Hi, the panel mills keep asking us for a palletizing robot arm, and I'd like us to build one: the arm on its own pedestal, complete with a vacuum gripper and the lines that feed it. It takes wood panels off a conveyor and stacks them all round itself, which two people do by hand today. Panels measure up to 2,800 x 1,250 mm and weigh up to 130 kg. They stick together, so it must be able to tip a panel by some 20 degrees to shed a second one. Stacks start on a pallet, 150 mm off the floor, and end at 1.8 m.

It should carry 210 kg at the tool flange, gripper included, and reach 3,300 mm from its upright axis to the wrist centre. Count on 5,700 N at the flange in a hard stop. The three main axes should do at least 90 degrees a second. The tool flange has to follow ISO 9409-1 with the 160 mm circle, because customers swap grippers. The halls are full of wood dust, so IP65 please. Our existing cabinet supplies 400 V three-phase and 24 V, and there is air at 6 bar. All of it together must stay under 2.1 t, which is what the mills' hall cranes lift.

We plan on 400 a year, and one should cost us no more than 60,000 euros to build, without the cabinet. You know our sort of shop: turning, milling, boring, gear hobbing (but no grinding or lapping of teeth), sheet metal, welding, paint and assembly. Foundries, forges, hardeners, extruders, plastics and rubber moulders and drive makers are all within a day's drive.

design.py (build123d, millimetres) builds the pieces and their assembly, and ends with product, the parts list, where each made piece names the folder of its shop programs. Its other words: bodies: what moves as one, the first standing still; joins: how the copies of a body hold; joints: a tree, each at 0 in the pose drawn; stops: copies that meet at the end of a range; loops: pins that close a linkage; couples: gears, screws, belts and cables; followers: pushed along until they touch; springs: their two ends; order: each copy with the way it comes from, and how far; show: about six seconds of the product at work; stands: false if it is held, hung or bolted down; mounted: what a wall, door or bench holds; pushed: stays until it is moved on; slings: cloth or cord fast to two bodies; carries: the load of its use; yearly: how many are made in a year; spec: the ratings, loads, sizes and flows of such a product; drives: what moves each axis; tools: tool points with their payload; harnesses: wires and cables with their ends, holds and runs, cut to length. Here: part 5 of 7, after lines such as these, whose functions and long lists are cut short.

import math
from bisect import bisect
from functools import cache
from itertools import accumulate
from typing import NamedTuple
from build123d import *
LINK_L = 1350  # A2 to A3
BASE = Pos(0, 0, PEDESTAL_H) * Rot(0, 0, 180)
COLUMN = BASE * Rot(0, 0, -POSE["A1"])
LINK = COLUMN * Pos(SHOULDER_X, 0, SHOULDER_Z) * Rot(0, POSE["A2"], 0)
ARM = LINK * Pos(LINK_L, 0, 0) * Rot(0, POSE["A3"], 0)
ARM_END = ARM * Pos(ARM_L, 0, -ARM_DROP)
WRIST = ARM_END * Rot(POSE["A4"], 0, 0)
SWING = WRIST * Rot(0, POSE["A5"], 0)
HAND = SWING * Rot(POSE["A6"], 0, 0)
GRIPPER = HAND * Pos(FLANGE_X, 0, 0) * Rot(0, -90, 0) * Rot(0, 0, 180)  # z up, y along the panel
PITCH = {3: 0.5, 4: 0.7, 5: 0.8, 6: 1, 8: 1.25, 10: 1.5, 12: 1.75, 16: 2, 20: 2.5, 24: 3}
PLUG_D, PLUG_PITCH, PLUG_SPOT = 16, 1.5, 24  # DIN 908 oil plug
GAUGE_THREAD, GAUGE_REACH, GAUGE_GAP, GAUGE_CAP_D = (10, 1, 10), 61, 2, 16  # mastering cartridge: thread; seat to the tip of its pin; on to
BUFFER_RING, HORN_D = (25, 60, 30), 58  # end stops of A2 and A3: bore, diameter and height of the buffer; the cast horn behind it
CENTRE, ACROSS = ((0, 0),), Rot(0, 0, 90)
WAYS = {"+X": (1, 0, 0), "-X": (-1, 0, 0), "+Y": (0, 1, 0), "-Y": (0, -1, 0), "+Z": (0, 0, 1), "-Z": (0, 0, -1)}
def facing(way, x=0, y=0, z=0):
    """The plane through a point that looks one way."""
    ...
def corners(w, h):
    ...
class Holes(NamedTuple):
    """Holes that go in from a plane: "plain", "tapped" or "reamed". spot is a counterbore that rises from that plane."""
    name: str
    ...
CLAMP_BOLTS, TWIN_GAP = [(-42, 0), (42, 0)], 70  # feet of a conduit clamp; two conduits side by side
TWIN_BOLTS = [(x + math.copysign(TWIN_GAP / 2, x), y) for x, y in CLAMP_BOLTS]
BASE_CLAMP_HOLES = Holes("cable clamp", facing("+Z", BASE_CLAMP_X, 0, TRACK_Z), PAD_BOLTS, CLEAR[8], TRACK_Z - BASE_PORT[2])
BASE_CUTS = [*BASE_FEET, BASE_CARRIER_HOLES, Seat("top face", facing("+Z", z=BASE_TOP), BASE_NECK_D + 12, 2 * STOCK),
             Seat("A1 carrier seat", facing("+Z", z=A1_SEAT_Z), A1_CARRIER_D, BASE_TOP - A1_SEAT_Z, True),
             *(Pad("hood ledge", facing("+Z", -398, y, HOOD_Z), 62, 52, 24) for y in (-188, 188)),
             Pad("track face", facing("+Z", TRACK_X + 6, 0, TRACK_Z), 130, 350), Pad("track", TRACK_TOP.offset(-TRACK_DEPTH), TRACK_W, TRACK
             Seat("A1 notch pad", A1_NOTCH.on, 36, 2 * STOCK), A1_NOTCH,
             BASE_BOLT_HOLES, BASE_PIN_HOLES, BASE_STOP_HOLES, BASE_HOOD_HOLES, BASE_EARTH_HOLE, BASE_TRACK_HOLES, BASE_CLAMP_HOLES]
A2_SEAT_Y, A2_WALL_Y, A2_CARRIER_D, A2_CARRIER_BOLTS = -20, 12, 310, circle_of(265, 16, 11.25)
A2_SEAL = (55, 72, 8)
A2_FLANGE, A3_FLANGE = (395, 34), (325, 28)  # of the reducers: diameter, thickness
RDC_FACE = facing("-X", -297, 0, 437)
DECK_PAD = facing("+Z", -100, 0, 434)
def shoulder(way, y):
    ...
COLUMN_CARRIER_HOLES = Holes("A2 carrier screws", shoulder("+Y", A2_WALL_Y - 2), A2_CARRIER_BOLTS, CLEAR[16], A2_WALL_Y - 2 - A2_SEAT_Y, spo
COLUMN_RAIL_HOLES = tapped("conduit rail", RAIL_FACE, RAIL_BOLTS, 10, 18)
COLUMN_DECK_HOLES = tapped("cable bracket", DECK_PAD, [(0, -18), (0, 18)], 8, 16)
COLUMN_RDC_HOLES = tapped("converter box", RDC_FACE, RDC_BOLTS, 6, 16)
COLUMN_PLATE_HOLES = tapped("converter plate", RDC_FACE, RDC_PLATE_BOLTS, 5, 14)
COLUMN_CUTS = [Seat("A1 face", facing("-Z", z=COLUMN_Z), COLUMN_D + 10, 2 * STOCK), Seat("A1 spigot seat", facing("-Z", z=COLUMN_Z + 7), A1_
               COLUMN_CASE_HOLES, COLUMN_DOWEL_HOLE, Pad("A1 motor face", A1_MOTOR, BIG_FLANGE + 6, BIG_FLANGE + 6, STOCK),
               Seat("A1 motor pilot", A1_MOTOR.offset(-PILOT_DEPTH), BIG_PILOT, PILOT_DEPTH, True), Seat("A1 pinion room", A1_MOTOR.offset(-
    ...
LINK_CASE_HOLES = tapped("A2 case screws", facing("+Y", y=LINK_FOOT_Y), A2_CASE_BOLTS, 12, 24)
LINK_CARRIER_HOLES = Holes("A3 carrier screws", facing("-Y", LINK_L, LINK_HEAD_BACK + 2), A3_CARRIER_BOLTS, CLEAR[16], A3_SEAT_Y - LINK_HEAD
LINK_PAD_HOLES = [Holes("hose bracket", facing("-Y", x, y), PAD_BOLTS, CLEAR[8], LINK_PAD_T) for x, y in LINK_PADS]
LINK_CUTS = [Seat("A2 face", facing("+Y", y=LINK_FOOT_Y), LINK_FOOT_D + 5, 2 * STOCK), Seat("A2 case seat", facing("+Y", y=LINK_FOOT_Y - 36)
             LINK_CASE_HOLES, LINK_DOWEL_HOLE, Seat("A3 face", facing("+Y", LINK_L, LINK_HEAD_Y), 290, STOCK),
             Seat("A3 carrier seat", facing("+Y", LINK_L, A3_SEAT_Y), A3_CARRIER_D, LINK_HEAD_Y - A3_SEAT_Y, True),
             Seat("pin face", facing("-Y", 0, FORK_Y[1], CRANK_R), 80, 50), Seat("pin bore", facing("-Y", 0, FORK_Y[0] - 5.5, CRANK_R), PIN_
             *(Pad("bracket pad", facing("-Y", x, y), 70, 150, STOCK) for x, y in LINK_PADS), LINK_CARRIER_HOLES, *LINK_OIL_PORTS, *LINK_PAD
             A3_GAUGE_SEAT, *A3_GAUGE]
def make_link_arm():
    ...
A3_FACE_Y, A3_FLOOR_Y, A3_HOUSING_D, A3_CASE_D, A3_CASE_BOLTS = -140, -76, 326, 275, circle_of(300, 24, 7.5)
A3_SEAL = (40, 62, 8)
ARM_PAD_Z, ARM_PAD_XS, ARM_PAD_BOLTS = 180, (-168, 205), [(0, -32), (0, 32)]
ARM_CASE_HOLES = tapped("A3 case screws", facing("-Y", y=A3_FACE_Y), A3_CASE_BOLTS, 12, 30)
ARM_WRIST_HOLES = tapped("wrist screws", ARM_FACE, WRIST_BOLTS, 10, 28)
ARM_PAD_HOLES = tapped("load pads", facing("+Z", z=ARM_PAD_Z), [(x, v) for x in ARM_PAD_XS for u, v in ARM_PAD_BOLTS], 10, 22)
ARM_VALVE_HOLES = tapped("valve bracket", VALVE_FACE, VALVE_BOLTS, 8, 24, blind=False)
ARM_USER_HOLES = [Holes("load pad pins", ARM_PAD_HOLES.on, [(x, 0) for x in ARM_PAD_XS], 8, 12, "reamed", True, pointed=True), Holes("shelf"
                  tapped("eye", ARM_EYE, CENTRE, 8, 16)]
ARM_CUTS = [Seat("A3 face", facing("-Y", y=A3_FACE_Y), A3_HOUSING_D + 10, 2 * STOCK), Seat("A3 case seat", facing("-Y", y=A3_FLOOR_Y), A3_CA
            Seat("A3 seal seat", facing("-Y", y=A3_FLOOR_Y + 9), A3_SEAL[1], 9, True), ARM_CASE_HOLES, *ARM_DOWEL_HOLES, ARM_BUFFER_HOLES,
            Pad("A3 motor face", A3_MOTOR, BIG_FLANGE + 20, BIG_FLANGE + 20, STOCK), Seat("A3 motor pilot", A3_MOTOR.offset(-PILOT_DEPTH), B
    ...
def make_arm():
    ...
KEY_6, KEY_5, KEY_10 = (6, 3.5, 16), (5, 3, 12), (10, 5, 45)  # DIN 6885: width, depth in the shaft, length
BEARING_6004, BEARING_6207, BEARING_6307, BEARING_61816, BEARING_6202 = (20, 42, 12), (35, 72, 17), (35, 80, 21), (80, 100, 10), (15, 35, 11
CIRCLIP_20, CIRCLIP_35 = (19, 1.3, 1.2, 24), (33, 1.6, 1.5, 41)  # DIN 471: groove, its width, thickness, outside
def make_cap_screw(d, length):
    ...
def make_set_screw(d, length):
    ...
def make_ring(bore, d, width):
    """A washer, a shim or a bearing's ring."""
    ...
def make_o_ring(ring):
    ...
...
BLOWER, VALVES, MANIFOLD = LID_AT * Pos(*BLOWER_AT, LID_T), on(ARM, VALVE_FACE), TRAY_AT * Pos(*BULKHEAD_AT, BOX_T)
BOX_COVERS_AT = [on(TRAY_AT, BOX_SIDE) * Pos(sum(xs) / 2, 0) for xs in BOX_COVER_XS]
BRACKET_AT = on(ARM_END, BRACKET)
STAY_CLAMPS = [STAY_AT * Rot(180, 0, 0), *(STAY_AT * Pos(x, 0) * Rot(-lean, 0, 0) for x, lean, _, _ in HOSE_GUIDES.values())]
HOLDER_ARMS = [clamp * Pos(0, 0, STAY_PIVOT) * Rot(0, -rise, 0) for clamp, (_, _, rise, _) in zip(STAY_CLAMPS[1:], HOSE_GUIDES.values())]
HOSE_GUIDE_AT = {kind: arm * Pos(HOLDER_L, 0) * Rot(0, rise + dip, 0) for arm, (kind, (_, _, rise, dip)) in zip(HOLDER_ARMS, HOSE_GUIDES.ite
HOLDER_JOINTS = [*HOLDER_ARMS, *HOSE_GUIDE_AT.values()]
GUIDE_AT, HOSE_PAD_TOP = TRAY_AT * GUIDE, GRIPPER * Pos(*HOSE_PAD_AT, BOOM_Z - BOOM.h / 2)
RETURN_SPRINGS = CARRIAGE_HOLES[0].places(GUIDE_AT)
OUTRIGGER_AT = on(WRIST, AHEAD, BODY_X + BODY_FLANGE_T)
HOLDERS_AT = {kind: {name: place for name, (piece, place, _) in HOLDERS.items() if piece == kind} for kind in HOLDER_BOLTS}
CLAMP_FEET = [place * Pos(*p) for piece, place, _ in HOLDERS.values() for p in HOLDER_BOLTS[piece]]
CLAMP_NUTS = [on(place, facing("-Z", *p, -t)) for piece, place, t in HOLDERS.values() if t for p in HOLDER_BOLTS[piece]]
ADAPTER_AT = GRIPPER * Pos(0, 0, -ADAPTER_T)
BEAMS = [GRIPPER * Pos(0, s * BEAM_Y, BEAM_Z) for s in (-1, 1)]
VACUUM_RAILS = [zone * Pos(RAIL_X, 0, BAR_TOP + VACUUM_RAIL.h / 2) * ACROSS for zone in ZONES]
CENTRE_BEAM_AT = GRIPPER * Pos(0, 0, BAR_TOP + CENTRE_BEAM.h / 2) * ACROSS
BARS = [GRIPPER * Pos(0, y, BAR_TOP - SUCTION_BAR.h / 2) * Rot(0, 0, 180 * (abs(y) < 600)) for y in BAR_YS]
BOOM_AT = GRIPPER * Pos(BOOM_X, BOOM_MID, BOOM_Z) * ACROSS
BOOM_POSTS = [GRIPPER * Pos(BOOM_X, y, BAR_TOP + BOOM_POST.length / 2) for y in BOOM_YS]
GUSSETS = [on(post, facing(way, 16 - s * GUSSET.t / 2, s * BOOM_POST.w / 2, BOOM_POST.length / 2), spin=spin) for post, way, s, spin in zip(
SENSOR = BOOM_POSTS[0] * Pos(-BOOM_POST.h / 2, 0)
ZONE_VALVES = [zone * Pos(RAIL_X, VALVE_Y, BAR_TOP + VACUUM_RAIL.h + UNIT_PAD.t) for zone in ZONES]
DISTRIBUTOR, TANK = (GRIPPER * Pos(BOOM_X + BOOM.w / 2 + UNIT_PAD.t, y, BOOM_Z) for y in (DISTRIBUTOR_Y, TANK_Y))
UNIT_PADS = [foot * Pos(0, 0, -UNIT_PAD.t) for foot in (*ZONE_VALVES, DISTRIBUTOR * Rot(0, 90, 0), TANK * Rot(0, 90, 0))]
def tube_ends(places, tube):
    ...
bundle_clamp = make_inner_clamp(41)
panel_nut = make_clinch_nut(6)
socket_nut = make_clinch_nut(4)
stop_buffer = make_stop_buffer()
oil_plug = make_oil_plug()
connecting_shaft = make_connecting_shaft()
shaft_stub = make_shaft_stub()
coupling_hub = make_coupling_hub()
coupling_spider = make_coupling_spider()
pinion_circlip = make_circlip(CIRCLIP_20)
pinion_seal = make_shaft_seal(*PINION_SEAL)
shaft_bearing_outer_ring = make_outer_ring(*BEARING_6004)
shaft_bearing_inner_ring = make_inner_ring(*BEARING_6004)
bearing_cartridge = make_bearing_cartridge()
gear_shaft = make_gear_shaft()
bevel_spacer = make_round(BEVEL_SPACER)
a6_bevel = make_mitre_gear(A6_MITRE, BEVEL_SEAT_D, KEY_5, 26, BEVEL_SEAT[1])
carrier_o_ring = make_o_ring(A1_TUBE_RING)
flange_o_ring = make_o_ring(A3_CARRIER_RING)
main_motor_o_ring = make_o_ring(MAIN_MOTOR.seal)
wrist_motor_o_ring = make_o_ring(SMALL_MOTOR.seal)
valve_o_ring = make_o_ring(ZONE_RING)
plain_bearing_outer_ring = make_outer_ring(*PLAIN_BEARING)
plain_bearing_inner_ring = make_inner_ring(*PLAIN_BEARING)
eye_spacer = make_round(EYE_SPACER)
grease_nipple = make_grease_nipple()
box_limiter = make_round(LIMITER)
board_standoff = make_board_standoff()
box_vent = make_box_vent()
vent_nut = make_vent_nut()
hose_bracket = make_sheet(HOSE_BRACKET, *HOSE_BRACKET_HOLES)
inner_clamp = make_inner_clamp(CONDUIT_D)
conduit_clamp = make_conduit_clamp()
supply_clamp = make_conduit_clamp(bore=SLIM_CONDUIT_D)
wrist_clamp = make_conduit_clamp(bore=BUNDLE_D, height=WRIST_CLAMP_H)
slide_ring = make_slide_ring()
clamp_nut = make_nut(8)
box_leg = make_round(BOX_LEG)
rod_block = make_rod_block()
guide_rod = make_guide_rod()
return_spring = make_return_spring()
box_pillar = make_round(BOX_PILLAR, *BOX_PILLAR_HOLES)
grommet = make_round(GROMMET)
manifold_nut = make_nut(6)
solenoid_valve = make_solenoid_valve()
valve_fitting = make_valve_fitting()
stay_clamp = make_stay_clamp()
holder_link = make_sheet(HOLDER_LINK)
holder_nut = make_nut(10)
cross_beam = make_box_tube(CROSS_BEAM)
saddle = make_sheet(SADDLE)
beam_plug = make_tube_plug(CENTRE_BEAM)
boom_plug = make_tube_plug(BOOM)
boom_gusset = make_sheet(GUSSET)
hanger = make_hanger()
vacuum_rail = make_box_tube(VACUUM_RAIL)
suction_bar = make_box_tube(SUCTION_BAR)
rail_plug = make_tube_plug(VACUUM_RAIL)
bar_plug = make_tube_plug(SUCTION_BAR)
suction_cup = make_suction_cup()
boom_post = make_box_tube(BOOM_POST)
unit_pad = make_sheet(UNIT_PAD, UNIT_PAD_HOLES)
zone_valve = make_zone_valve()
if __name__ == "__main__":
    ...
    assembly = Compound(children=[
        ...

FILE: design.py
        on(COLUMN, shoulder("-Y", A2_SEAT_Y + 30)) * make_shaft_seal(*A2_SEAL),  # A2 input seal-1
        *[place * make_cap_screw(16, 60) for place in COLUMN_CARRIER_HOLES.places(COLUMN)],  # A2 carrier screw
        *[place * make_cap_screw(12, 55) for place in LINK_CASE_HOLES.places(LINK, A2_FLANGE[1])],  # A2 case screw
        LINK * make_link_arm(),  # Link arm-1
        *[place * stop_buffer for place in BUFFERS],  # Stop buffer
        *[place * make_ring(*BUFFER_RING) for place in BUFFERS],  # Buffer ring
        *[place * make_cap_screw(10, 40) for place in [buffer * Pos(0, 0, STOP_BUFFER.inside[2][1]) for buffer in BUFFERS]],  # Buffer screw
        *[place * oil_plug for place in OIL_PLUGS],  # Oil plug
        on(LINK, facing("-Y", LINK_L)) * make_a3_reducer_carrier(),  # A3 reducer carrier-1
        on(ARM, RIGHT) * make_a3_reducer_case(),  # A3 reducer case-1
        MOTOR["A3"] * make_input_pinion(A3_HUB_D, 66, 260),  # A3 input pinion-1
        on(ARM, RIGHT, -A3_FLOOR_Y - 9) * make_shaft_seal(*A3_SEAL),  # A3 input seal-1
        *[place * make_cap_screw(16, 60) for place in LINK_CARRIER_HOLES.places(LINK)],  # A3 carrier screw
        *[place * make_cap_screw(12, 55) for place in ARM_CASE_HOLES.places(ARM, A3_FLANGE[1])],  # A3 case screw
        ARM * make_arm(),  # Arm-1
        *[place * connecting_shaft for place in CONNECTING_AT],  # Connecting shaft
        *[place * shaft_stub for place in STUBS],  # Shaft stub
        *[place * coupling_hub for place in HUBS],  # Coupling hub
        *[place * make_cap_screw(4, 12) for seat in HUBS for place in HUB_SCREW_HOLE.places(seat)],  # Hub screw
        *[place * coupling_spider for place in STUBS],  # Coupling spider
        COUPLING_AT * make_coupling(),  # Coupling-1
        set_on(COUPLING_AT, SHAFT_D, END_KEY, 6) * make_set_screw(6, 6),  # Coupling screw-1
        *[place * make_key(KEY_6) for place in SHAFT_KEYS],  # Shaft key
        on(ARM_END, HOUSING) * make_wrist_gear_housing(),  # Wrist gear housing-1
        on(ARM_END, AHEAD) * make_a4_reducer_case(),  # A4 reducer case-1
        on(WRIST, AHEAD) * make_a4_reducer_carrier(),  # A4 reducer carrier-1
        on(ARM_END, AHEAD) * make_a4_input_wheel(),  # A4 input wheel-1
        PINION_AT["A4"] * make_wrist_pinion(A4_TEETH),  # A4 input pinion-1
        on(WRIST, AHEAD) * make_a5_input_wheel(),  # A5 input wheel-1
        PINION_AT["A5"] * make_wrist_pinion(A5_TEETH),  # A5 input pinion-1
        *[place * pinion_circlip for place in [pinion * Pos(0, 0, PINION_BEARINGS[0] - CIRCLIP_20[2]) for pinion in PINION_AT.values()]],  # Pinion circlip
        *[place * pinion_seal for place in [pinion * Pos(0, 0, 1) for pinion in PINION_AT.values()]],  # Pinion seal
        on(SWING, RIGHT, FORK_SEAL_Y) * make_shaft_seal(*FORK_SEAL),  # Fork seal-1
        *[place * make_cap_screw(10, 140) for place in ARM_WRIST_HOLES.places(ARM, HOUSING_L + A4_FLANGE_T)],  # Wrist screw
        *[place * make_cap_screw(10, 40) for place in HOUSING_CASE_HOLES.places(on(ARM_END, HOUSING), A4_FLANGE_T)],  # A4 case screw
        *[place * shaft_bearing_outer_ring for place in SMALL_BEARINGS],  # Shaft bearing outer ring
        *[place * shaft_bearing_inner_ring for place in SMALL_BEARINGS],  # Shaft bearing inner ring
        on(WRIST, AHEAD, REAR_BEARING_X) * make_outer_ring(*BEARING_6307),  # Rear bearing outer ring-1
        on(WRIST, AHEAD, REAR_BEARING_X) * make_inner_ring(*BEARING_6307),  # Rear bearing inner ring-1
        on(WRIST, AHEAD, FRONT_BEARING_X) * make_outer_ring(*BEARING_6207),  # Front bearing outer ring-1
        on(WRIST, AHEAD, FRONT_BEARING_X) * make_inner_ring(*BEARING_6207),  # Front bearing inner ring-1
        on(WRIST, RIGHT, SUPPORT_Y) * make_outer_ring(*BEARING_61816),  # Support bearing outer ring-1
        on(WRIST, RIGHT, SUPPORT_Y) * make_inner_ring(*BEARING_61816),  # Support bearing inner ring-1
        on(WRIST, AHEAD, HOLLOW_X[1]) * make_outer_ring(*BEARING_6202),  # Centre bearing outer ring-1
        on(WRIST, AHEAD, HOLLOW_X[1]) * make_inner_ring(*BEARING_6202),  # Centre bearing inner ring-1
        on(WRIST, AHEAD, CENTRE_BEARING_END) * make_ring(*BEVEL_SHIM),  # Bevel shim-1
        on(WRIST, AHEAD) * make_hollow_shaft(),  # Hollow shaft-1
        *[place * make_ring(*HOLLOW_SHIM) for place in [on(WRIST, AHEAD, x) for x in HOLLOW_SHIM_XS]],  # Shaft shim
        on(WRIST, AHEAD, HOLLOW_SHIM_XS[1] - CIRCLIP_35[2]) * make_circlip(CIRCLIP_35),  # Shaft circlip-1
        CENTRE_AT * make_centre_shaft(),  # Centre shaft-1
        on(WRIST, BEHIND) * make_mitre_gear(A5_MITRE, HOLLOW_D, KEY_6, 47, -FRONT_BEARING_X - BEARING_6207[2], -CENTRE_BEARING_END),  # A5 driving bevel-1
        A5_INPUT_AT * make_mitre_gear(A5_MITRE, SHAFT_D, KEY_6, 40, HEAD_Y - 5),  # A5 driven bevel-1
        WRIST * make_wrist_body(),  # Wrist body-1
        *[place * make_cap_screw(8, 30) for place in [OUTRIGGER_AT * Pos(*p) for p in BODY_BOLTS if p not in OUTRIGGER_BOLTS]],  # Wrist body screw
        on(WRIST, LEFT) * make_a5_reducer_carrier(),  # A5 reducer carrier-1
        on(SWING, LEFT) * make_a5_reducer_case(),  # A5 reducer case-1
        A5_INPUT_AT * make_a5_reducer_input(),  # A5 reducer input-1
        *[place * make_cap_screw(10, 35) for place in BODY_A5_HOLES.places(WRIST)],  # A5 carrier screw
        *[place * make_cap_screw(8, 25) for place in A5_CASE_HOLES.places(on(SWING, LEFT))],  # A5 case screw
        SWING * make_swing_housing(),  # Swing housing-1
        DRUM_COVER_AT * make_drum_cover(),  # Drum cover-1
        *[place * make_cap_screw(6, 30) for place in DRUM_COVER_HOLES.places(DRUM_COVER_AT)],  # Drum cover screw
        *[place * bearing_cartridge for place in CARTRIDGES],  # Bearing cartridge
        *[place * make_cap_screw(6, 25) for place in [p for cartridge in CARTRIDGES for p in CARTRIDGE_HOLES.places(cartridge)]],  # Cartridge screw
        *[place * gear_shaft for place in GEAR_SHAFTS],  # Gear shaft
        *[place * make_key(KEY_5) for place in BEVEL_KEYS],  # Bevel key
        *[place * bevel_spacer for place in GEAR_SHAFTS],  # Bevel spacer
        *[place * a6_bevel for place in (CENTRE_AT * Rot(180, 0, 0), *GEAR_SHAFTS, A6_INPUT_AT)],  # A6 bevel
        IDLER_AT * make_idler_gear(),  # Idler gear-1
        IDLER_AT * make_idler_pin(),  # Idler pin-1
        SIDE_COVER_AT * make_side_cover(),  # Side cover-1
        *[place * make_cap_screw(6, 20) for place in SIDE_COVER_HOLES.places(SIDE_COVER_AT)],  # Side cover screw
        on(SWING, AHEAD) * make_a6_reducer_case(),  # A6 reducer case-1
        on(HAND, AHEAD) * make_a6_reducer_carrier(),  # A6 reducer carrier-1
        on(HAND, AHEAD) * make_round(REDUCER_CAP),  # Reducer cap-1
        A6_INPUT_AT * make_a6_reducer_input(),  # A6 reducer input-1
        *[place * make_cap_screw(8, 25) for place in SWING_A6_HOLES.places(SWING, A6_FLANGE_T)],  # A6 case screw
        on(HAND, AHEAD) * make_tool_flange(),  # Tool flange-1
        *[place * make_cap_screw(10, 25) for place in TOOL_FLANGE_HOLES.places(on(HAND, AHEAD))],  # Tool flange screw
        A1_CASE_RING.place(COLUMN) * make_o_ring(A1_CASE_RING),  # A1 case O-ring-1
        *[place * carrier_o_ring for place in (A1_TUBE_RING.place(BASE), A4_CARRIER_RING.place(on(WRIST, AHEAD)), A5_CARRIER_RING.place(on(WRIST, LEFT)))],  # Carrier O-ring
        A2_CARRIER_RING.place(on(COLUMN, shoulder("-Y", 0))) * make_o_ring(A2_CARRIER_RING),  # A2 carrier O-ring-1
        A2_CASE_RING.place(on(LINK, RIGHT)) * make_o_ring(A2_CASE_RING),  # A2 case O-ring-1
        *[place * flange_o_ring for place in (A3_CARRIER_RING.place(on(LINK, facing("-Y", LINK_L))), A6_CASE_RING.place(on(SWING, AHEAD)))],  # Flange O-ring
        A3_CASE_RING.place(on(ARM, RIGHT)) * make_o_ring(A3_CASE_RING),  # A3 case O-ring-1
        DRUM_COVER_RING.place(on(SWING, LEFT)) * make_o_ring(DRUM_COVER_RING),  # Drum cover O-ring-1
        CARTRIDGE_RING.place(WRIST) * make_o_ring(CARTRIDGE_RING),  # Cartridge O-ring-1
        *[place * main_motor_o_ring for place in [MAIN_MOTOR.seal.place(MOTOR[axis]) for axis in ("A1", "A2", "A3")]],  # Main motor O-ring
        *[place * wrist_motor_o_ring for place in [SMALL_MOTOR.seal.place(MOTOR[axis]) for axis in ("A4", "A5", "A6")]],  # Wrist motor O-ring
        *[place * valve_o_ring for place in map(ZONE_RING.place, ZONE_VALVES)],  # Valve O-ring
        PIVOT * make_rear_pin(),  # Rear pin-1
        PIVOT * make_pivot_cap(),  # Pivot cap-1
        *[place * make_cap_screw(8, 45) for place in PIVOT_CAP_HOLES.places(PIVOT)],  # Pivot cap screw
        *[place * plain_bearing_outer_ring for place in PLAIN_BEARINGS],  # Plain bearing outer ring
        *[place * plain_bearing_inner_ring for place in PLAIN_BEARINGS],  # Plain bearing inner ring
        on(CYLINDER, RIGHT) * make_balancer_eye(),  # Balancer eye-1
        CYLINDER * make_balancer_tube(),  # Balancer tube-1
        CYLINDER * make_balancer_head(),  # Balancer head-1
        on(CYLINDER, AHEAD) * make_gland(),  # Gland-1
        *[place * make_cap_screw(10, 35) for place in GLAND_HOLES.places(on(CYLINDER, AHEAD))],  # Gland screw
        on(CYLINDER, AHEAD, GLAND.inside[0][1] + 1) * make_ring(ROD_D - SQUEEZE, ROD_D + 10 + SQUEEZE, 7),  # Rod seal-1
        on(CYLINDER, AHEAD, GLAND_END - WIPER[2] - 1) * make_ring(WIPER[0] - SQUEEZE, WIPER[1] + SQUEEZE, WIPER[2]),  # Rod wiper-1
        *[place * make_ring(TUBE_BORE - 5, TUBE_BORE + SQUEEZE, 3) for place in (on(CYLINDER, AHEAD, HEAD_X[1] - 16), on(ROD_END, AHEAD, ROD_X[0] - 22))],  # Balancer seal ring
        on(ROD_END, AHEAD) * make_piston(),  # Piston-1
        on(ROD_END, AHEAD) * make_piston_rod(),  # Piston rod-1
        on(ROD_END, RIGHT) * make_rod_eye(),  # Rod eye-1
        on(ROD_END, RIGHT, PLAIN_BEARING[2] / 2) * make_bore_circlip(),  # Eye circlip-1
        *[place * eye_spacer for place in (on(ROD_END, RIGHT), on(ROD_END, LEFT))],  # Eye spacer
        CRANK_PIN_AT * make_crank_pin(),  # Crank pin-1
        *[place * make_cap_screw(6, 20) for place in CRANK_PIN_HOLES.places(CRANK_PIN_AT)],  # Crank pin screw
        on(CYLINDER, HEAD_PORTS["accumulator"].on) * make_accumulator(),  # Accumulator-1
        on(CYLINDER, HEAD_PORTS["gauge"].on) * make_pressure_gauge(),  # Pressure gauge-1
        on(CYLINDER, HEAD_PORTS["vent"].on) * make_screw_in_valve(34),  # Filling valve-1
        on(CYLINDER, HEAD_PORTS["valve"].on) * make_screw_in_valve(85),  # Bursting disc-1
        on(CYLINDER, AHEAD) * make_bellows(),  # Bellows-1
        on(CYLINDER, AHEAD, BELLOWS_X - 8) * make_bellows_clamp(BELLOWS_CUFF),  # Bellows clamp-1
        on(ROD_END, AHEAD, ROD_X[1] - ROD_CUFF[1] / 2) * make_bellows_clamp(ROD_CUFF),  # Cuff clamp-1
        CYLINDER * Pos(REST_X, 0, 0) * make_accumulator_rest(),  # Accumulator rest-1
        *[place * grease_nipple for place in (on(on(CYLINDER, RIGHT), NIPPLE_SEAT), on(on(ROD_END, RIGHT), ROD_NIPPLE_SEAT))],  # Grease nipple
        RDC_PLATE_AT * make_sheet(RDC_PLATE, RDC_ENTRY_HOLES, RDC_BOARD_HOLES),  # Converter plate-1
        *[place * make_cap_screw(5, 16) for place in COLUMN_PLATE_HOLES.places(COLUMN, RDC_PLATE_T)],  # Plate screw
        on(COLUMN, RDC_FACE, RDC_PLATE_T) * make_cable_entry(),  # Cable entry-1
        *[place * make_cap_screw(4, 20) for place in RDC_ENTRY_HOLES.places(RDC_PLATE_AT, ENTRY_SIZE[2])],  # Cable entry screw
        on(COLUMN, RDC_FACE, RDC_PLATE_T) * make_sheet(RDC_GASKET),  # Converter gasket-1
        RDC_AT * make_converter_box(),  # Converter box-1
        *[place * box_vent for place in RDC_VENT_HOLES.places(RDC_AT)],  # Box vent
        *[place * vent_nut for place in RDC_VENT_HOLES.backs(RDC_AT)],  # Vent nut
        *[place * box_limiter for place in COLUMN_RDC_HOLES.places(COLUMN, RDC_PLATE_T)],  # Box limiter
        *[place * make_cap_screw(6, 25) for place in COLUMN_RDC_HOLES.places(COLUMN, RDC_PLATE_T + LIMITER.outside[-1][1])],  # Converter box screw
        CONVERTER * make_board(CONVERTER_SIZE, CONVERTER_BOLTS),  # Converter board-1
        MEMORY * make_board(MEMORY_SIZE, MEMORY_BOLTS),  # Memory board-1
        *[place * board_standoff for place in RDC_BOARD_HOLES.places(RDC_PLATE_AT)],  # Board standoff
        *[place * make_cap_screw(3, 6) for place in RDC_BOARD_HOLES.places(RDC_PLATE_AT, STANDOFF_H + BOARD_T)],  # Board screw
        RAIL_AT * make_sheet(RAIL),  # Conduit rail-1
        *[place * make_cap_screw(10, 20) for place in COLUMN_RAIL_HOLES.places(COLUMN, RAIL_T)],  # Rail screw
        *[place * hose_bracket for place in HOSE_BRACKETS],  # Hose bracket
        ARM * make_arm_grommet(),  # Arm grommet-1
        *[place * bundle_clamp for place in INNER_CLAMPS[2:]],  # Bundle clamp
        *[place * make_cap_screw(8, 65) for place in BASE_CLAMP_HOLES.places(BASE)],  # Base clamp screw
        *[place * inner_clamp for place in INNER_CLAMPS[:2]],  # Inner clamp
        *[place * make_cap_screw(8, 50) for place in [p for holes in LINK_PAD_HOLES for p in holes.places(LINK, HOSE_BRACKET_T)]],  # Hose bracket screw
        on(COLUMN, DECK_PAD) * make_sheet(CABLE_BRACKET),  # Cable bracket-1
        *[place * make_cap_screw(8, 16) for place in COLUMN_DECK_HOLES.places(COLUMN, ANGLE_T) + INNER_CLAMP_THREADS[0].places(INNER_CLAMPS[2], ANGLE_T)],  # Cable bracket screw
        *[place * conduit_clamp for place in HOLDERS_AT["Conduit clamp"].values()],  # Conduit clamp
        HOLDERS_AT["Loop clamp"]["tray"] * make_conduit_clamp(bore=LOOP_D),  # Loop clamp-1
        HOLDERS_AT["Twin clamp"]["arm"] * make_conduit_clamp(TWIN_GAP, TWIN_BOLTS, SLIM_CONDUIT_D),  # Twin clamp-1
        *[place * supply_clamp for place in HOLDERS_AT["Supply clamp"].values()],  # Supply clamp
        *[place * wrist_clamp for place in HOLDERS_AT["Wrist clamp"].values()],  # Wrist clamp

        OUTRIGGER_AT * make_sheet(OUTRIGGER, OUTRIGGER_HOLES),  # Hose outrigger-1
        *[place * make_cap_screw(8, 35) for place in [OUTRIGGER_AT * Pos(*p, OUTRIGGER_T) for p in OUTRIGGER_BOLTS]],  # Outrigger screw
        *[place * make_cap_screw(8, 20) for place in OUTRIGGER_HOLES.places(OUTRIGGER_AT, CLAMP_FOOT)],  # Outrigger clamp screw
        *[place * slide_ring for place in HOLDERS_AT["Slide ring"].values()],  # Slide ring
        *[place * make_cap_screw(8, 20) for place in [foot * Pos(0, 0, CLAMP_FOOT) for foot in CLAMP_FEET[:4]]],  # Link clamp screw
        *[place * make_cap_screw(8, 25) for place in [foot * Pos(0, 0, CLAMP_FOOT) for foot in CLAMP_FEET[6:]]],  # Clamp screw
        *[place * clamp_nut for place in CLAMP_NUTS],  # Clamp nut
        *[place * box_leg for place in ARM_PAD_HOLES.places(ARM)],  # Box leg
        TRAY_AT * make_sheet(BOX_TRAY, BOX_COVER_HOLES, GUIDE_NUT_HOLES),  # Guide box tray-1
        *[place * rod_block for place in [TRAY_AT * at for at in ROD_BLOCKS]],  # Rod block
        *[place * guide_rod for place in ROD_BLOCK_HOLES[0].places(GUIDE_AT, -GUIDE_SEAT)],  # Guide rod
        GUIDE_AT * make_hose_carriage(),  # Hose carriage-1
        *[place * return_spring for place in RETURN_SPRINGS],  # Return spring
        TRAY_AT * CARRIAGE_STOP_AT * make_round(CARRIAGE_STOP, CARRIAGE_STOP_HOLE),  # Carriage stop-1
        *[place * panel_nut for place in GUIDE_NUT_HOLES.backs(TRAY_AT)],  # Guide nut
        *[place * make_cap_screw(6, 40) for place in GUIDE_NUT_HOLES.places(TRAY_AT, ROD_BLOCK[2])],  # Guide screw
        BOX_COVERS_AT[0] * make_sheet(BOX_COVERS[0]),  # Short box cover-1
        BOX_COVERS_AT[1] * make_sheet(BOX_COVERS[1]),  # Long box cover-1
        *[place * socket_nut for place in BOX_COVER_HOLES.backs(TRAY_AT)],  # Box cover nut
        *[place * make_cap_screw(4, 8) for place in BOX_COVER_HOLES.places(TRAY_AT, BOX_COVERS[0].t)],  # Box cover screw
        *[place * make_cap_screw(10, 70) for place in ARM_PAD_HOLES.places(ARM, BOX_Z + BOX_T - ARM_PAD_Z)],  # Box leg screw
        *[place * box_pillar for place in [TRAY_AT * Pos(*p, BOX_T) for p in BOX_PILLARS]],  # Box pillar
        TRAY_AT * make_box_pan(),  # Guide box pan-1
        *[place * make_cap_screw(8, 20) for place in [on(TRAY_AT, facing("-Z", *p), PAN_T * (p in PAN_BOLTS)) for p in BOX_PILLARS] + [LID_AT * Pos(*p, LID_T) for p in BOX_PILLARS[4:]]],  # Pillar screw
        LID_AT * make_sheet(BOX_LID),  # Guide box lid-1
        *[place * grommet for place in (TRAY_AT * Pos(*TRAY_HOLE), LID_AT * Pos(*LID_HOLE))],  # Grommet
        BLOWER * make_vacuum_blower(),  # Vacuum blower-1
        *[place * make_cap_screw(8, 30) for place in [LID_AT * Pos(*p, LID_T + BLOWER_FOOT) for p in BLOWER_BOLTS]],  # Blower screw
        VALVES * make_valve_unit(),  # Valve unit-1
        VALVES * Pos(*JUNCTION_AT, VALVE_BLOCK_H) * make_valve_junction_box(),  # Valve junction box-1
        *[place * solenoid_valve for place in [VALVES * Pos(*at, VALVE_BLOCK_H) for at in SOLENOIDS_AT]],  # Solenoid valve
        *[place * valve_fitting for place in [on(VALVES, seat) for seat in FITTING_SEATS]],  # Valve fitting
        VALVES * Pos(*REGULATOR_AT, VALVE_PLATE_T) * make_filter_regulator(),  # Filter regulator-1
        on(VALVES, SWITCH_SEAT) * make_pressure_switch(),  # Pressure switch-1
        *[place * make_cap_screw(4, 30) for holes in VALVE_THREADS for place in holes.places(VALVES, VALVE_GRIP)],  # Valve screw
        *[place * make_cap_screw(8, 20) for place in ARM_VALVE_HOLES.places(ARM, 6)],  # Valve unit screw
        MANIFOLD * make_air_manifold(),  # Air manifold-1
        *[place * make_cap_screw(6, 20) for place in [MANIFOLD * Pos(*p, 8) for p in BULKHEAD_BOLTS]],  # Manifold screw
        *[place * manifold_nut for place in [on(MANIFOLD, facing("-Z", *p, -BOX_T)) for p in BULKHEAD_BOLTS]],  # Manifold nut
        BRACKET_AT * make_wrist_bracket(),  # Wrist bracket-1
        BRACKET_AT * make_bracket_cap(),  # Bracket cap-1
        *[place * make_cap_screw(10, 45) for place in CAP_HOLES.places(BRACKET_AT)],  # Bracket screw
        TRAY_AT * Pos(STAY_START, STAY_CLAMP[1], -CLAMP_H) * make_box_stay(),  # Box stay-1
        *[place * stay_clamp for place in STAY_CLAMPS],  # Stay clamp
        *[place * make_cap_screw(10, 35) for place in BRACKET_STAY_HOLE.places(BRACKET_AT, TONGUE_T)],  # Stay screw
        *[place * holder_link for place in [on(arm, side, TONGUE_T / 2) for arm in HOLDER_ARMS for side in (LEFT, RIGHT)]],  # Holder link
        HOSE_GUIDE_AT["ring"] * make_hose_guide("ring"),  # Hose ring-1
        HOSE_GUIDE_AT["trumpet"] * make_hose_guide("trumpet"),  # Hose trumpet-1
        *[place * make_cap_screw(10, 45) for place in [on(joint, LEFT, TONGUE_T / 2 + HOLDER_T) for joint in HOLDER_JOINTS]],  # Holder screw
        *[place * holder_nut for place in [on(joint, RIGHT, TONGUE_T / 2 + HOLDER_T) for joint in HOLDER_JOINTS]],  # Holder nut
        ADAPTER_AT * make_sheet(ADAPTER, *ADAPTER_HOLES),  # Adapter plate-1
        GRIPPER * Pos(*TOOL_PIN, -12) * make_dowel(10, 24),  # Tool pin-1
        *[place * make_cap_screw(10, 40) for place in ADAPTER_HOLES[0].places(ADAPTER_AT)],  # Tool screw
        *[place * cross_beam for place in BEAMS],  # Cross beam
        *[place * hanger for place in [GRIPPER * Pos(*p, HANGER_Z) for p in corners(2 * HANGER_X, 2 * BEAM_Y)]],  # Hanger
        *[place * saddle for place in [GRIPPER * Pos(0, s * BEAM_Y, HANGER_Z - SADDLE.t) for s in (-1, 1)]],  # Beam saddle
        CENTRE_BEAM_AT * make_box_tube(CENTRE_BEAM),  # Centre beam-1
        *[place * beam_plug for place in tube_ends([CENTRE_BEAM_AT], CENTRE_BEAM)],  # Beam plug
        *[place * make_cap_screw(10, 25) for place in [beam * Pos(*p, CROSS_BEAM.wall - CROSS_BEAM.h / 2) for beam in BEAMS for p in BEAM_BOLTS]],  # Hanger screw
        *[place * vacuum_rail for place in VACUUM_RAILS],  # Vacuum rail
        *[place * suction_bar for place in BARS],  # Suction bar
        *[place * rail_plug for place in tube_ends(VACUUM_RAILS, VACUUM_RAIL)],  # Rail plug
        *[place * bar_plug for place in tube_ends(BARS, SUCTION_BAR)],  # Bar plug
        *[place * suction_cup for place in [p for bar in BARS for p in BAR_CUP_HOLES.places(bar)]],  # Suction cup
        *[place * boom_post for place in [post * Rot(0, 90, 0) for post in BOOM_POSTS]],  # Boom post
        *[place * boom_gusset for place in GUSSETS],  # Boom gusset
        *[place * boom_plug for place in tube_ends([BOOM_AT], BOOM)],  # Boom plug
        SENSOR * make_panel_sensor(),  # Panel sensor-1
        *[place * make_cap_screw(6, 16) for place in [on(SENSOR, facing("-X", -UNIT_FOOT, *p)) for p in SENSOR_BOLTS]],  # Sensor screw
        BOOM_AT * make_box_tube(BOOM),  # Boom-1
        HOSE_PAD_TOP * Pos(0, 0, -HOSE_PAD.t) * make_sheet(HOSE_PAD, HOSE_PAD_HOLES),  # Hose pad-1
        *[place * unit_pad for place in UNIT_PADS],  # Unit pad
        *[place * zone_valve for place in ZONE_VALVES],  # Zone valve
        DISTRIBUTOR * make_vacuum_distributor(),  # Vacuum distributor-1
        TANK * make_blow_off_tank(),  # Blow-off tank-1
        *[place * make_cap_screw(6, 16) for place in [p for pad in UNIT_PADS for p in UNIT_PAD_HOLES.places(pad, UNIT_FOOT)]],  # Gripper unit screw
    ])


# ---------------------------------------------------------------- Product
IRON, IRON_BAR, CAST_ALU, ALU, SHEET_ALU, PROFILE_ALU = "ductile iron", "cast iron", "aluminium A356", "aluminium 6061-T6", "aluminium 5052-H32", "aluminium 6063-T6"
MILD, STRUCTURAL, SHEET, C45, ALLOY = "mild steel S235", "structural steel S355", "steel DC01", "steel C45", "alloy steel 42CrMo4"
GEAR_STEEL, BEARING_STEEL = "case-hardening steel 16MnCr5", "bearing steel 100Cr6"
BLUE, BLACK, GREY, BRIGHT, DARK, PLASTIC, RUBBER = "#2a80dc paint", "black paint", "light grey paint", "bright steel", "blackened steel", "black plastic", "black rubber"
SERVO_27, SERVO_36, SERVO_11 = (f"AC servo motor 400 V, {torque} N m, {amps} A, 4500 rpm, with 24 V holding brake and resolver" for torque, amps in ((27, 17), (36, 22), (11, 8)))
RATIO = {"A1": 63, "A2": 267.43, "A3": 252.33, "A4": 48, "A5": 51, "A6": 131}  # of the cycloidal units
REDUCER = {"A1": "hollow cycloidal reducer 63:1, 7000 N m, with main bearings and seals", "A2": "cycloidal reducer 267.43:1, 7000 N m, with main bearings, seals and input gear",
           "A3": "cycloidal reducer 252.33:1, 5400 N m, with main bearings, seals and input gear",
           "A4": "hollow cycloidal reducer 48:1, 1600 N m, with main bearings, seals and a centre gear of 70 teeth",
           "A5": "cycloidal reducer 51:1, 1600 N m, with main bearings and seals", "A6": "cycloidal reducer 131:1, 1000 N m, with main bearings and seals"}
ENERGY_CHAIN = f"ball-jointed energy chain {CHAIN_W} x {CHAIN_H}, R160, {len(CHAIN)} links with centre divider and two clamping end links"
VALVE_UNIT = "valve terminal 24 V 8 W with three solenoid valves, filter regulator, gauge and pressure switch, 10 bar"
ROD_THREADS = [{"male": True, "d": ROD_THREAD[0], "pitch": ROD_THREAD[1], "from": (0, 0, z), "to": (0, 0, z + way * ROD_THREAD[2])} for z, way in zip(ROD_X, (-1, 1))]
STUD_THREADS = [{"male": True, "d": 8, "pitch": PITCH[8], "from": (0, 0, a), "to": (0, 0, b)} for a, b in ((0, -STUD_L), (STUD_COLLAR, STUD_L))]


def made(name, material, finish, *features, threads=()):
    threads = [*threads, *(t for f in features if isinstance(f, Holes) and f.kind == "tapped" for t in f.threads)]
    return name, {"folder": name.lower().replace(" ", "_"), "material": material, "finish": finish, **({"threads": threads} if threads else {})}


def bought(name, what, finish=None, grams=None, *features, male=None, threads=(), **more):
    threads = [*threads, *(t for f in features for t in f.threads)] + ([{"male": True, "d": male[0], "pitch": male[1], "from": (0, 0, 0), "to": (0, 0, -male[2])}] if male else [])
    return name, {"bought": what, **{k: v for k, v in dict(finish=finish, grams=grams, threads=threads, **more).items() if v}}


def copies(name, last, first=1):
    return [f"{name}-{k}" for k in range(first, last + 1)]


def spot(frame, x=0, y=0, z=0):
    return [round(v, 3) for v in (frame * Pos(x, y, z)).position]


def aim(frame, way="+Z"):
    return [round(v, 7) for v in (frame * Pos(*WAYS.get(way, way))).position - frame.position]


PIECES = dict([
    # Pedestal and chain
    made("Floor plate", MILD, BLUE, FLOOR_PLATE_HOLES),
    made("Pedestal shell", MILD, BLUE),
    made("Top plate", MILD, BLUE),
    bought("Cable clip", "pipe clip 22 mm with weld foot", "zinc steel", 70, material=MILD),
    made("Post foot", MILD, BLACK),
    made("Chain post", MILD, BLACK),
    made("Post head", MILD, BLACK, POST_HEAD_HOLES),
    made("Chain shelf", MILD, BLUE),
    made("Shelf arm", MILD, BLUE),
    *(bought(f"{kind} chain link", ENERGY_CHAIN, PLASTIC, grams, material="PA6-GF30") for kind, grams in (("Foot", 510), ("Winged", 320), ("Closed", 240), ("Open", 180), ("Head", 550))),
    bought("Chain screw", "ISO4762 M8x25"),
    # Base
    made("Base frame", IRON, BLACK, *BASE_CUTS),
    bought("Base pin", "ISO2338 20x50"),
    bought("Sword pin", "flat-sided dowel pin 20 m6 x 50, hardened and ground", BRIGHT, 100, material=C45),
    made("Trailing stop", ALLOY, DARK),
    bought("Stop pad", "elastomer buffer pad 49 x 25 x 22, 90 Shore A", "white plastic", 30, material="polyurethane rubber"),
    made("Track cover", STRUCTURAL, "zinc steel"),
    bought("Track screw", "ISO4762 M10x30"),
    bought("Gauge cartridge", "mastering gauge cartridge M10x1 with sprung pin and cap", "zinc steel", 45, male=GAUGE_THREAD, material=C45),
    bought("Case dowel", "diamond locating pin 10 m6 x 24, hardened and ground", BRIGHT, 13, material=C45),  # the spigot centres each case; the pin only sets its angle
    bought("Wrist dowel", "diamond locating pin 6 m6 x 16, hardened and ground", BRIGHT, 3, material=C45),
    bought("Base washer", "ISO7089 M24"),
    bought("Base bolt", "ISO4017 M24x90"),
    bought("Base nut", "ISO4032 M24"),
    made("Connector hood", SHEET, BLACK),
    bought("Hood screw", "ISO4762 M8x20"),
    made("Connector panel", SHEET, BLACK),
    bought("Panel nut", "CLINCH M6"),
    bought("Socket nut", "CLINCH M4"),
    bought("Panel screw", "ISO4762 M6x10"),
    bought("Motor socket", "heavy-duty connector X30, 36 pins, 690 V 40 A, with hood", GREY, 900),
    bought("Data socket", "M23 data connector X31, 12 pins, flange socket with plug", BRIGHT, 180),
    bought("Media socket", "modular heavy-duty connector with hood: a 690 V 16 A module with leading earth, a signal module and an air module", GREY, 650),
    bought("Socket screw", "ISO4762 M4x10"),
    bought("Earth stud", "earth stud M8 with collar", "brass", 25, threads=STUD_THREADS, material="brass"),
    bought("Earth nut", "ISO4032 M8"),
    bought("Earth washer", "ISO7089 M8"),
    bought("Earth screw", "ISO4762 M8x16"),
    # Axis 1 and column
    bought("A1 reducer carrier", REDUCER["A1"], DARK, 72000, *A1_CARRIER_THREADS),
    bought("A1 reducer case", REDUCER["A1"], BLUE, 60000, A1_GAUGE[0], A1_DRAIN),
    bought("A1 reducer input", REDUCER["A1"], BRIGHT, 3600, *A1_HUB_THREADS),
    bought("A1 carrier screw", "ISO4762 M16x60"),
    bought("A1 case screw", "ISO4762 M16x80"),
    made("A1 centre wheel", GEAR_STEEL, BRIGHT),
    bought("A1 wheel screw", "ISO4762 M8x30"),
    made("A1 pinion", GEAR_STEEL, BRIGHT, A1_PINION_HOLE),
    made("Cable tube", STRUCTURAL, DARK),
    bought("Tube screw", "ISO4762 M6x20"),
    bought("Tube seal", "rotary shaft seal 110 x 130 x 12, type A, fkm", RUBBER, 40, material="rubber FKM"),
    made("Column", IRON, BLUE, *COLUMN_CUTS),
    # Motors
    bought("Main motor housing", SERVO_27, BLACK, 6500),
    bought("Main motor stator", SERVO_27, "copper", 10500),
    bought("Main motor rotor", SERVO_27, BRIGHT, 5500, MOTOR_SHAFT_THREAD),
    bought("Main motor brake", SERVO_27, DARK, 3000),
    bought("Main motor resolver", SERVO_27, "brass", 200),
    bought("A2 motor housing", SERVO_36, BLACK, 7000),
    bought("A2 motor stator", SERVO_36, "copper", 13000),
    bought("A2 motor rotor", SERVO_36, BRIGHT, 7000, MOTOR_SHAFT_THREAD),
    bought("A2 motor brake", SERVO_36, DARK, 3000),
    bought("A2 motor resolver", SERVO_36, "brass", 200),
    bought("Wrist motor housing", SERVO_11, BLACK, 3600),
    bought("A6 motor housing", SERVO_11, BLACK, 3600),
    bought("Wrist motor stator", SERVO_11, "copper", 3300),
    bought("Wrist motor rotor", SERVO_11, BRIGHT, 1900),
    bought("Wrist motor brake", SERVO_11, DARK, 1500),
    bought("Wrist motor resolver", SERVO_11, "brass", 200),
    bought("Pinion screw", "ISO4026 M8x10"),
    bought("Draw bolt", "ISO4762 M10x160"),
    bought("Main motor screw", "ISO4762 M12x35"),
    bought("Wrist motor screw", "ISO4762 M8x25"),
    # Axis 2 and link arm
    bought("A2 reducer carrier", REDUCER["A2"], DARK, 74000, *A2_CARRIER_THREADS),
    bought("A2 reducer case", REDUCER["A2"], BLUE, 25000),
    bought("A2 input pinion", REDUCER["A2"], BRIGHT, 2200),
    bought("A2 input seal", "rotary shaft seal 55 x 72 x 8, type A, fkm", RUBBER, 14, material="rubber FKM"),
    bought("A2 carrier screw", "ISO4762 M16x60"),
    bought("A2 case screw", "ISO4762 M12x55"),
    made("Link arm", IRON, BLUE, *LINK_CUTS),
    made("Stop buffer", C45, "zinc steel"),
    bought("Buffer ring", "elastomer buffer ring 60 x 25 x 30, 90 Shore A", "white plastic", 85, material="polyurethane rubber"),
    bought("Buffer screw", "ISO4762 M10x40"),
    bought("Oil plug", "screw plug DIN908 M16x1.5, steel, hexagon socket 8", "zinc steel", 22, male=(PLUG_D, PLUG_PITCH, 12), material=MILD),
    # Axis 3 and arm
    bought("A3 reducer carrier", REDUCER["A3"], DARK, 35000, *A3_CARRIER_THREADS),
    bought("A3 reducer case", REDUCER["A3"], BLUE, 15500),
    bought("A3 input pinion", REDUCER["A3"], BRIGHT, 2400),
    bought("A3 input seal", "rotary shaft seal 40 x 62 x 8, type A, fkm", RUBBER, 13, material="rubber FKM"),
    bought("A3 carrier screw", "ISO4762 M16x60"),
    bought("A3 case screw", "ISO4762 M12x55"),
    made("Arm", CAST_ALU, BLUE, *ARM_CUTS, *ARM_USER_HOLES),
    made("Connecting shaft", STRUCTURAL, BRIGHT),
    made("Shaft stub", STRUCTURAL, BRIGHT),
    bought("Coupling hub", "clamping hub of a backlash-free jaw coupling, size 19, bore 20 with keyway", "aluminium", 75, HUB_THREAD, material=ALU),
    bought("Hub screw", "ISO4762 M4x12"),
    bought("Coupling spider", "spider of a backlash-free jaw coupling, size 19, 64 Shore D, 26 N m", "green plastic", 10, material="polyurethane rubber"),
    made("Coupling", C45, DARK, COUPLING_HOLE),
    bought("Coupling screw", "ISO4026 M6x6"),
    bought("Shaft key", "parallel key DIN6885 A 6 x 6 x 16, steel C45", BRIGHT, 4, material=C45),
    # Wrist
    made("Wrist gear housing", CAST_ALU, BLUE, *HOUSING_CUTS),
    bought("A4 reducer case", REDUCER["A4"], BLUE, 6800),
    bought("A4 reducer carrier", REDUCER["A4"], BLUE, 9500, *A4_CARRIER_THREADS),
    bought("A4 input wheel", REDUCER["A4"], BRIGHT, 2300),
    made("A4 input pinion", GEAR_STEEL, BRIGHT),
    made("A5 input wheel", GEAR_STEEL, BRIGHT),
    made("A5 input pinion", GEAR_STEEL, BRIGHT),
    bought("Pinion circlip", "shaft circlip DIN 471 20 x 1.2, groove 19 x 1.3", DARK, 1.3, material="spring steel", flexible=True),
    bought("Pinion seal", "rotary shaft seal 20 x 42 x 7, type A, fkm", RUBBER, 8, material="rubber FKM"),
    bought("Fork seal", "rotary shaft seal 80 x 95 x 8, type A, fkm", RUBBER, 20, material="rubber FKM"),
    bought("Wrist screw", "ISO4762 M10x140"),
    bought("A4 case screw", "ISO4762 M10x40"),
    bought("Shaft bearing outer ring", "BEARING 6004"),
    bought("Shaft bearing inner ring", "BEARING 6004"),
    bought("Rear bearing outer ring", "deep groove ball bearing 6307-2RS, 35 x 80 x 21", BRIGHT, 310, material=BEARING_STEEL),
    bought("Rear bearing inner ring", "deep groove ball bearing 6307-2RS, 35 x 80 x 21", BRIGHT, 150, material=BEARING_STEEL),
    bought("Front bearing outer ring", "deep groove ball bearing 6207-2RS, 35 x 72 x 17", BRIGHT, 195, material=BEARING_STEEL),
    bought("Front bearing inner ring", "deep groove ball bearing 6207-2RS, 35 x 72 x 17", BRIGHT, 95, material=BEARING_STEEL),
    bought("Support bearing outer ring", "deep groove ball bearing 61816-2RS C3, 80 x 100 x 10", BRIGHT, 95, material=BEARING_STEEL),
    bought("Support bearing inner ring", "deep groove ball bearing 61816-2RS C3, 80 x 100 x 10", BRIGHT, 55, material=BEARING_STEEL),
    bought("Centre bearing outer ring", "deep groove ball bearing 6202 C3, 15 x 35 x 11", BRIGHT, 30, material=BEARING_STEEL),
    bought("Centre bearing inner ring", "deep groove ball bearing 6202 C3, 15 x 35 x 11", BRIGHT, 15, material=BEARING_STEEL),
    bought("Bevel shim", "shim washer DIN 988 15 x 21 x 1", BRIGHT, 1.3, material="spring steel"),
    made("Hollow shaft", ALLOY, BRIGHT),
    bought("Shaft shim", "pack of shim washers DIN 988 35 x 45, 1 thick", BRIGHT, 5, material="spring steel"),
    bought("Shaft circlip", "shaft circlip DIN 471 35 x 1.5, groove 33 x 1.6", DARK, 4, material="spring steel", flexible=True),
    made("Centre shaft", "hardened shaft steel", BRIGHT),
    bought("A5 driving bevel", "mitre gear, module 2.25, 30 teeth, hardened and lapped, ground stepped bore 35", BRIGHT, 540, material=GEAR_STEEL),
    bought("A5 driven bevel", "mitre gear, module 2.25, 30 teeth, hardened and lapped, bore 20", BRIGHT, 240, material=GEAR_STEEL),
    made("Wrist body", IRON, BLUE, *BODY_CUTS),
    bought("Wrist body screw", "ISO4762 M8x30"),
    bought("A5 reducer carrier", REDUCER["A5"], DARK, 13500, *A5_CARRIER_THREADS),

    bought("A5 reducer case", REDUCER["A5"], BLUE, 4700, *A5_CASE_THREADS),
    bought("A5 reducer input", REDUCER["A5"], BRIGHT, 600),
    bought("A5 carrier screw", "ISO4762 M10x35"),
    bought("A5 case screw", "ISO4762 M8x25"),
    made("Swing housing", IRON, BLUE, *SWING_CUTS),
    made("Drum cover", CAST_ALU, BLUE, DRUM_COVER_PORT),
    bought("Drum cover screw", "ISO4762 M6x30"),
    made("Bearing cartridge", C45, BRIGHT),
    bought("Cartridge screw", "ISO4762 M6x25"),
    made("Gear shaft", GEAR_STEEL, BRIGHT),
    bought("Bevel key", "parallel key DIN6885 A 5 x 5 x 12, steel C45", BRIGHT, 2, material=C45),
    made("Bevel spacer", C45, BRIGHT),
    bought("A6 bevel", "mitre gear, module 2, 20 teeth, hardened and lapped, bore 15", BRIGHT, 70, material=GEAR_STEEL),
    made("Idler gear", GEAR_STEEL, BRIGHT),
    made("Idler pin", ALLOY, BRIGHT),
    made("Side cover", CAST_ALU, BLUE, SIDE_COVER_PORT, SIDE_COVER_CLAMP_HOLES),
    bought("Side cover screw", "ISO4762 M6x20"),
    bought("A6 reducer case", REDUCER["A6"], BLUE, 2700),
    bought("A6 reducer carrier", REDUCER["A6"], DARK, 5000, *A6_CARRIER_THREADS),
    bought("A6 reducer input", REDUCER["A6"], BRIGHT, 250),
    bought("Reducer cap", "NBR sealing cap 30 x 6", RUBBER, 6, material="rubber NBR"),
    bought("A6 case screw", "ISO4762 M8x25"),
    made("Tool flange", ALLOY, DARK, TOOL_THREADS),
    bought("Tool flange screw", "ISO4762 M10x25"),
    # Static seals; the flat faces of the wrist gear housing and the side cover take flange sealant
    bought("A1 case O-ring", "ORING 406x3"),
    bought("Carrier O-ring", "ORING 118x3"),
    bought("A2 carrier O-ring", "ORING 220x3"),
    bought("A2 case O-ring", "ORING 350x2"),
    bought("Flange O-ring", "ORING 158x3"),
    bought("A3 case O-ring", "ORING 280x2"),
    bought("Drum cover O-ring", "ORING 185x2"),
    bought("Cartridge O-ring", "ORING 71x2"),
    bought("Main motor O-ring", "ORING 183x2"),
    bought("Wrist motor O-ring", "ORING 113x2"),
    bought("Valve O-ring", "ORING 30x3"),
    # Counterbalancer
    made("Rear pin", ALLOY, BRIGHT, REAR_PIN_HOLES),
    made("Pivot cap", C45, DARK),
    bought("Pivot cap screw", "ISO4762 M8x45"),
    bought("Plain bearing outer ring", "spherical plain bearing GE40 ES-2RS, 40 x 62 x 28, sealed, with grease groove and holes", BRIGHT, 220, material=BEARING_STEEL),
    bought("Plain bearing inner ring", "spherical plain bearing GE40 ES-2RS, 40 x 62 x 28, sealed, with grease groove and holes", BRIGHT, 100, material=BEARING_STEEL),
    made("Balancer eye", STRUCTURAL, BLACK, *REAR_EYE_HOLES),
    bought("Grease nipple", "grease nipple DIN 71412 A M10x1 with cap", "zinc steel", 8, male=NIPPLE_THREAD, material=MILD),
    made("Balancer tube", STRUCTURAL, BLACK),
    made("Balancer head", STRUCTURAL, BLACK, *HEAD_CUTS),
    made("Gland", IRON_BAR, DARK),
    bought("Gland screw", "ISO4762 M10x35"),
    bought("Rod seal", "hydraulic rod seal 25 x 35 x 7, 400 bar", RUBBER, 4, material="rubber NBR"),
    bought("Rod wiper", "rod wiper 25 x 35 x 7", RUBBER, 4, material="rubber NBR"),
    bought("Balancer seal ring", "hydraulic seal ring 50 x 45 x 3, 400 bar", RUBBER, 2, material="rubber NBR"),
    made("Piston", IRON_BAR, BRIGHT, PISTON_THREAD),
    made("Piston rod", C45, "chrome", threads=ROD_THREADS),
    made("Rod eye", ALLOY, BLACK, ROD_EYE_THREAD, *ROD_EYE_HOLES),
    bought("Eye circlip", "bore circlip DIN 472 62 x 2, groove 65 x 2.15", DARK, 12, material="spring steel", flexible=True),
    made("Eye spacer", C45, DARK),
    made("Crank pin", ALLOY, "zinc steel"),
    bought("Crank pin screw", "ISO4762 M6x20"),
    bought("Accumulator", "diaphragm accumulator 3.5 l, 330 bar, nitrogen at 162 bar", BLACK, 8000, male=(22, 1.5, 14), material=STRUCTURAL),
    bought("Pressure gauge", "pressure gauge 63 mm, 400 bar, back entry M16x1.5", BRIGHT, 220, male=(PLUG_D, PLUG_PITCH, 12)),
    bought("Filling valve", "hydraulic filling coupling M16x1.5, 400 bar", "zinc steel", 90, male=(PLUG_D, PLUG_PITCH, 12)),
    bought("Bursting disc", "bursting disc holder M16x1.5, 330 bar", "zinc steel", 200, male=(PLUG_D, PLUG_PITCH, 12)),
    bought("Bellows", "rod bellows 70 x 25, 24 folds, 110 to 560 long, with breather", RUBBER, 120, material="rubber NBR"),
    bought("Bellows clamp", "worm-drive hose clip DIN 3017, 40 to 60 x 9", "zinc steel", 22, material=MILD),
    bought("Cuff clamp", "worm-drive hose clip DIN 3017, 20 to 32 x 9", "zinc steel", 17, material=MILD),
    bought("Accumulator rest", "rubber saddle pad 24 x 16", RUBBER, 9, material="rubber NBR"),
    # Cable set
    made("Converter plate", SHEET_ALU, "aluminium", RDC_ENTRY_HOLES, RDC_BOARD_HOLES),
    bought("Plate screw", "ISO4762 M5x16"),
    bought("Cable entry", "split EMC cable entry frame IP65, metallised, with conductive gasket and seven slit grommets 6.5 that clamp jacket and screen", "zinc steel", 110, material="PA6-GF30"),
    bought("Cable entry screw", "ISO4762 M4x20"),
    made("Converter gasket", "foam", RUBBER),  # closed-cell EPDM
    made("Converter box", "PC-ABS V0", PLASTIC),
    bought("Box vent", "membrane vent M12x1.5, IP67, with its sealing ring", BRIGHT, 14, male=VENT_THREAD, material="brass"),
    bought("Vent nut", "lock nut M12x1.5", BRIGHT, 2, Holes("thread", facing("+Z", z=3), CENTRE, VENT_THREAD[0], 3, "tapped", fine=VENT_THREAD[1]), material="brass"),
    bought("Box limiter", "headed compression limiter for M6, 8 x 6", "brass", 2, material="brass"),
    bought("Converter box screw", "ISO4762 M6x25"),
    made("Converter board", "FR4", "green plastic"),
    made("Memory board", "FR4", "green plastic"),
    bought("Board standoff", "male-female hexagon standoff M3 x 10 + 4", "brass", 2, STANDOFF_THREAD, male=(3, PITCH[3], STANDOFF_STUD), material="brass"),
    bought("Board screw", "ISO4762 M3x6"),
    made("Conduit rail", STRUCTURAL, BLACK),
    bought("Rail screw", "ISO4762 M10x20"),
    made("Hose bracket", STRUCTURAL, BLACK, *HOSE_BRACKET_HOLES),
    bought("Arm grommet", "slit oval cable grommet 100 x 56, bore 17", RUBBER, 120, material="rubber EPDM"),
    bought("Bundle clamp", "hinged cable holder, bore 41, on a stand with M8 inserts", PLASTIC, 160, *INNER_CLAMP_THREADS, material="PA6-GF30"),
    bought("Base clamp screw", "ISO4762 M8x65"),
    bought("Inner clamp", "hinged conduit holder, bore 56, on a stand with M8 inserts", PLASTIC, 140, *INNER_CLAMP_THREADS, material="PA6-GF30"),
    bought("Hose bracket screw", "ISO4762 M8x50"),
    made("Cable bracket", MILD, "zinc steel"),
    bought("Cable bracket screw", "ISO4762 M8x16"),
    bought("Conduit clamp", "hinged conduit holder, bore 56", PLASTIC, 100, material="PA6-GF30"),
    bought("Loop clamp", "hinged conduit holder with reducing insert, bore 31", PLASTIC, 130, material="PA6-GF30"),
    bought("Supply clamp", "hinged conduit holder, bore 48", PLASTIC, 125, material="PA6-GF30"),
    bought("Wrist clamp", "hinged conduit holder, bore 38", PLASTIC, 95, material="PA6-GF30"),
    made("Hose outrigger", MILD, BLACK, OUTRIGGER_HOLES),
    bought("Outrigger screw", "ISO4762 M8x35"),
    bought("Outrigger clamp screw", "ISO4762 M8x20"),
    bought("Twin clamp", "hinged double conduit holder, bore 48", PLASTIC, 200, material="PA6-GF30"),
    bought("Slide ring", "hinged trumpet guide for one conduit, bore 78", PLASTIC, 160, material="PA6-GF30"),
    bought("Link clamp screw", "ISO4762 M8x20"),
    bought("Clamp screw", "ISO4762 M8x25"),
    bought("Clamp nut", "ISO4032 M8"),
    # Hose package
    made("Box leg", ALU, "aluminium"),
    made("Guide box tray", SHEET_ALU, BLACK),
    made("Guide box pan", "ABS", PLASTIC),
    made("Rod block", ALU, "aluminium"),
    made("Guide rod", "stainless steel 304", BRIGHT),
    made("Hose carriage", "acetal (POM)", PLASTIC, *CARRIAGE_HOLES),
    made("Return spring", "spring steel", BRIGHT),
    made("Carriage stop", ALU, "aluminium"),
    bought("Guide nut", "CLINCH M6"),
    bought("Guide screw", "ISO4762 M6x40"),
    made("Short box cover", SHEET_ALU, "aluminium"),
    made("Long box cover", SHEET_ALU, "aluminium"),
    bought("Box cover nut", "CLINCH M4"),
    bought("Box cover screw", "ISO4762 M4x8"),
    bought("Box leg screw", "ISO4762 M10x70"),
    made("Box pillar", ALU, "aluminium", *BOX_PILLAR_HOLES),
    bought("Pillar screw", "ISO4762 M8x20"),
    made("Guide box lid", SHEET_ALU, BLACK),
    bought("Grommet", "open grommet for a 40 mm hole", RUBBER, 6, material="rubber EPDM"),
    bought("Vacuum blower", "side channel blower 400 V 750 W, with a relief valve set to -200 mbar", "dark grey paint", 14000),
    bought("Blower screw", "ISO4762 M8x30"),
    bought("Valve unit", VALVE_UNIT, BLACK, 1400, *VALVE_THREADS, *VALVE_OUTLETS),
    bought("Valve junction box", VALVE_UNIT, GREY, 160),
    bought("Solenoid valve", VALVE_UNIT, "dark grey paint", 110),
    bought("Valve fitting", VALVE_UNIT, "brass", 30, male=(*G_QUARTER, 8)),
    bought("Filter regulator", VALVE_UNIT, "aluminium", 440),
    bought("Pressure switch", VALVE_UNIT, PLASTIC, 180, male=(*G_QUARTER, 8)),
    bought("Valve screw", "ISO4762 M4x30"),
    bought("Valve unit screw", "ISO4762 M8x20"),
    bought("Air manifold", "pneumatic bulkhead block, three separate ways with push-in ports, 10 bar", BLACK, 380),
    bought("Manifold screw", "ISO4762 M6x20"),
    bought("Manifold nut", "ISO4032 M6"),
    made("Wrist bracket", ALU, BLACK, BRACKET_CLAMP_HOLES, BRACKET_STAY_HOLE),
    made("Bracket cap", ALU, BLACK),
    bought("Bracket screw", "ISO4762 M10x45"),
    made("Box stay", MILD, BLACK),
    bought("Stay clamp", "swivel tube clamp, bore 55, with clamping screw and a 16 mm tongue", "dark grey paint", 260, material=CAST_ALU),
    bought("Stay screw", "ISO4762 M10x35"),
    made("Holder link", ALU, "aluminium"),
    bought("Hose ring", "hinged slide ring for one conduit, bore 78, with a 16 mm tongue", PLASTIC, 240, material="PA6-GF30"),
    bought("Hose trumpet", "hinged double trumpet for one conduit, bore 74, with a 16 mm tongue", PLASTIC, 400, material="PA6-GF30"),
    bought("Holder screw", "ISO4762 M10x45"),
    bought("Holder nut", "ISO4032 M10"),
    # Gripper
    made("Adapter plate", ALU, BLUE),
    bought("Tool pin", "ISO2338 10x24"),
    bought("Tool screw", "ISO4762 M10x40"),
    made("Cross beam", PROFILE_ALU, BLUE),
    made("Hanger", PROFILE_ALU, "aluminium", HANGER_HOLES),
    bought("Hanger screw", "ISO4762 M10x25"),
    made("Beam saddle", ALU, "aluminium"),
    made("Centre beam", PROFILE_ALU, "aluminium"),
    bought("Beam plug", "tube plug 200 x 50", PLASTIC, 70, material="ABS"),
    made("Vacuum rail", PROFILE_ALU, "aluminium"),
    made("Suction bar", PROFILE_ALU, "aluminium", *SUCTION_BAR.holes),
    bought("Rail plug", "sealing tube plug 80 x 40", PLASTIC, 32, material="ABS"),
    bought("Bar plug", "sealing tube plug 50 x 40", PLASTIC, 18, material="ABS"),
    bought("Suction cup", "bellows suction cup 66 mm, 1.5 folds, silicone, G1/4 male with a 1 mm flow restrictor", "white plastic", 45, male=(*CUP_THREAD, 7), material="silicone"),
    made("Boom post", PROFILE_ALU, BLUE),
    made("Boom", PROFILE_ALU, BLUE),
    made("Boom gusset", ALU, BLUE),
    bought("Boom plug", "tube plug 60 x 60", "#2a80dc plastic", 25, material="ABS"),
    bought("Panel sensor", "photoelectric sensor 24 V 1 W, M8 plug, with bracket", "light grey plastic", 180),
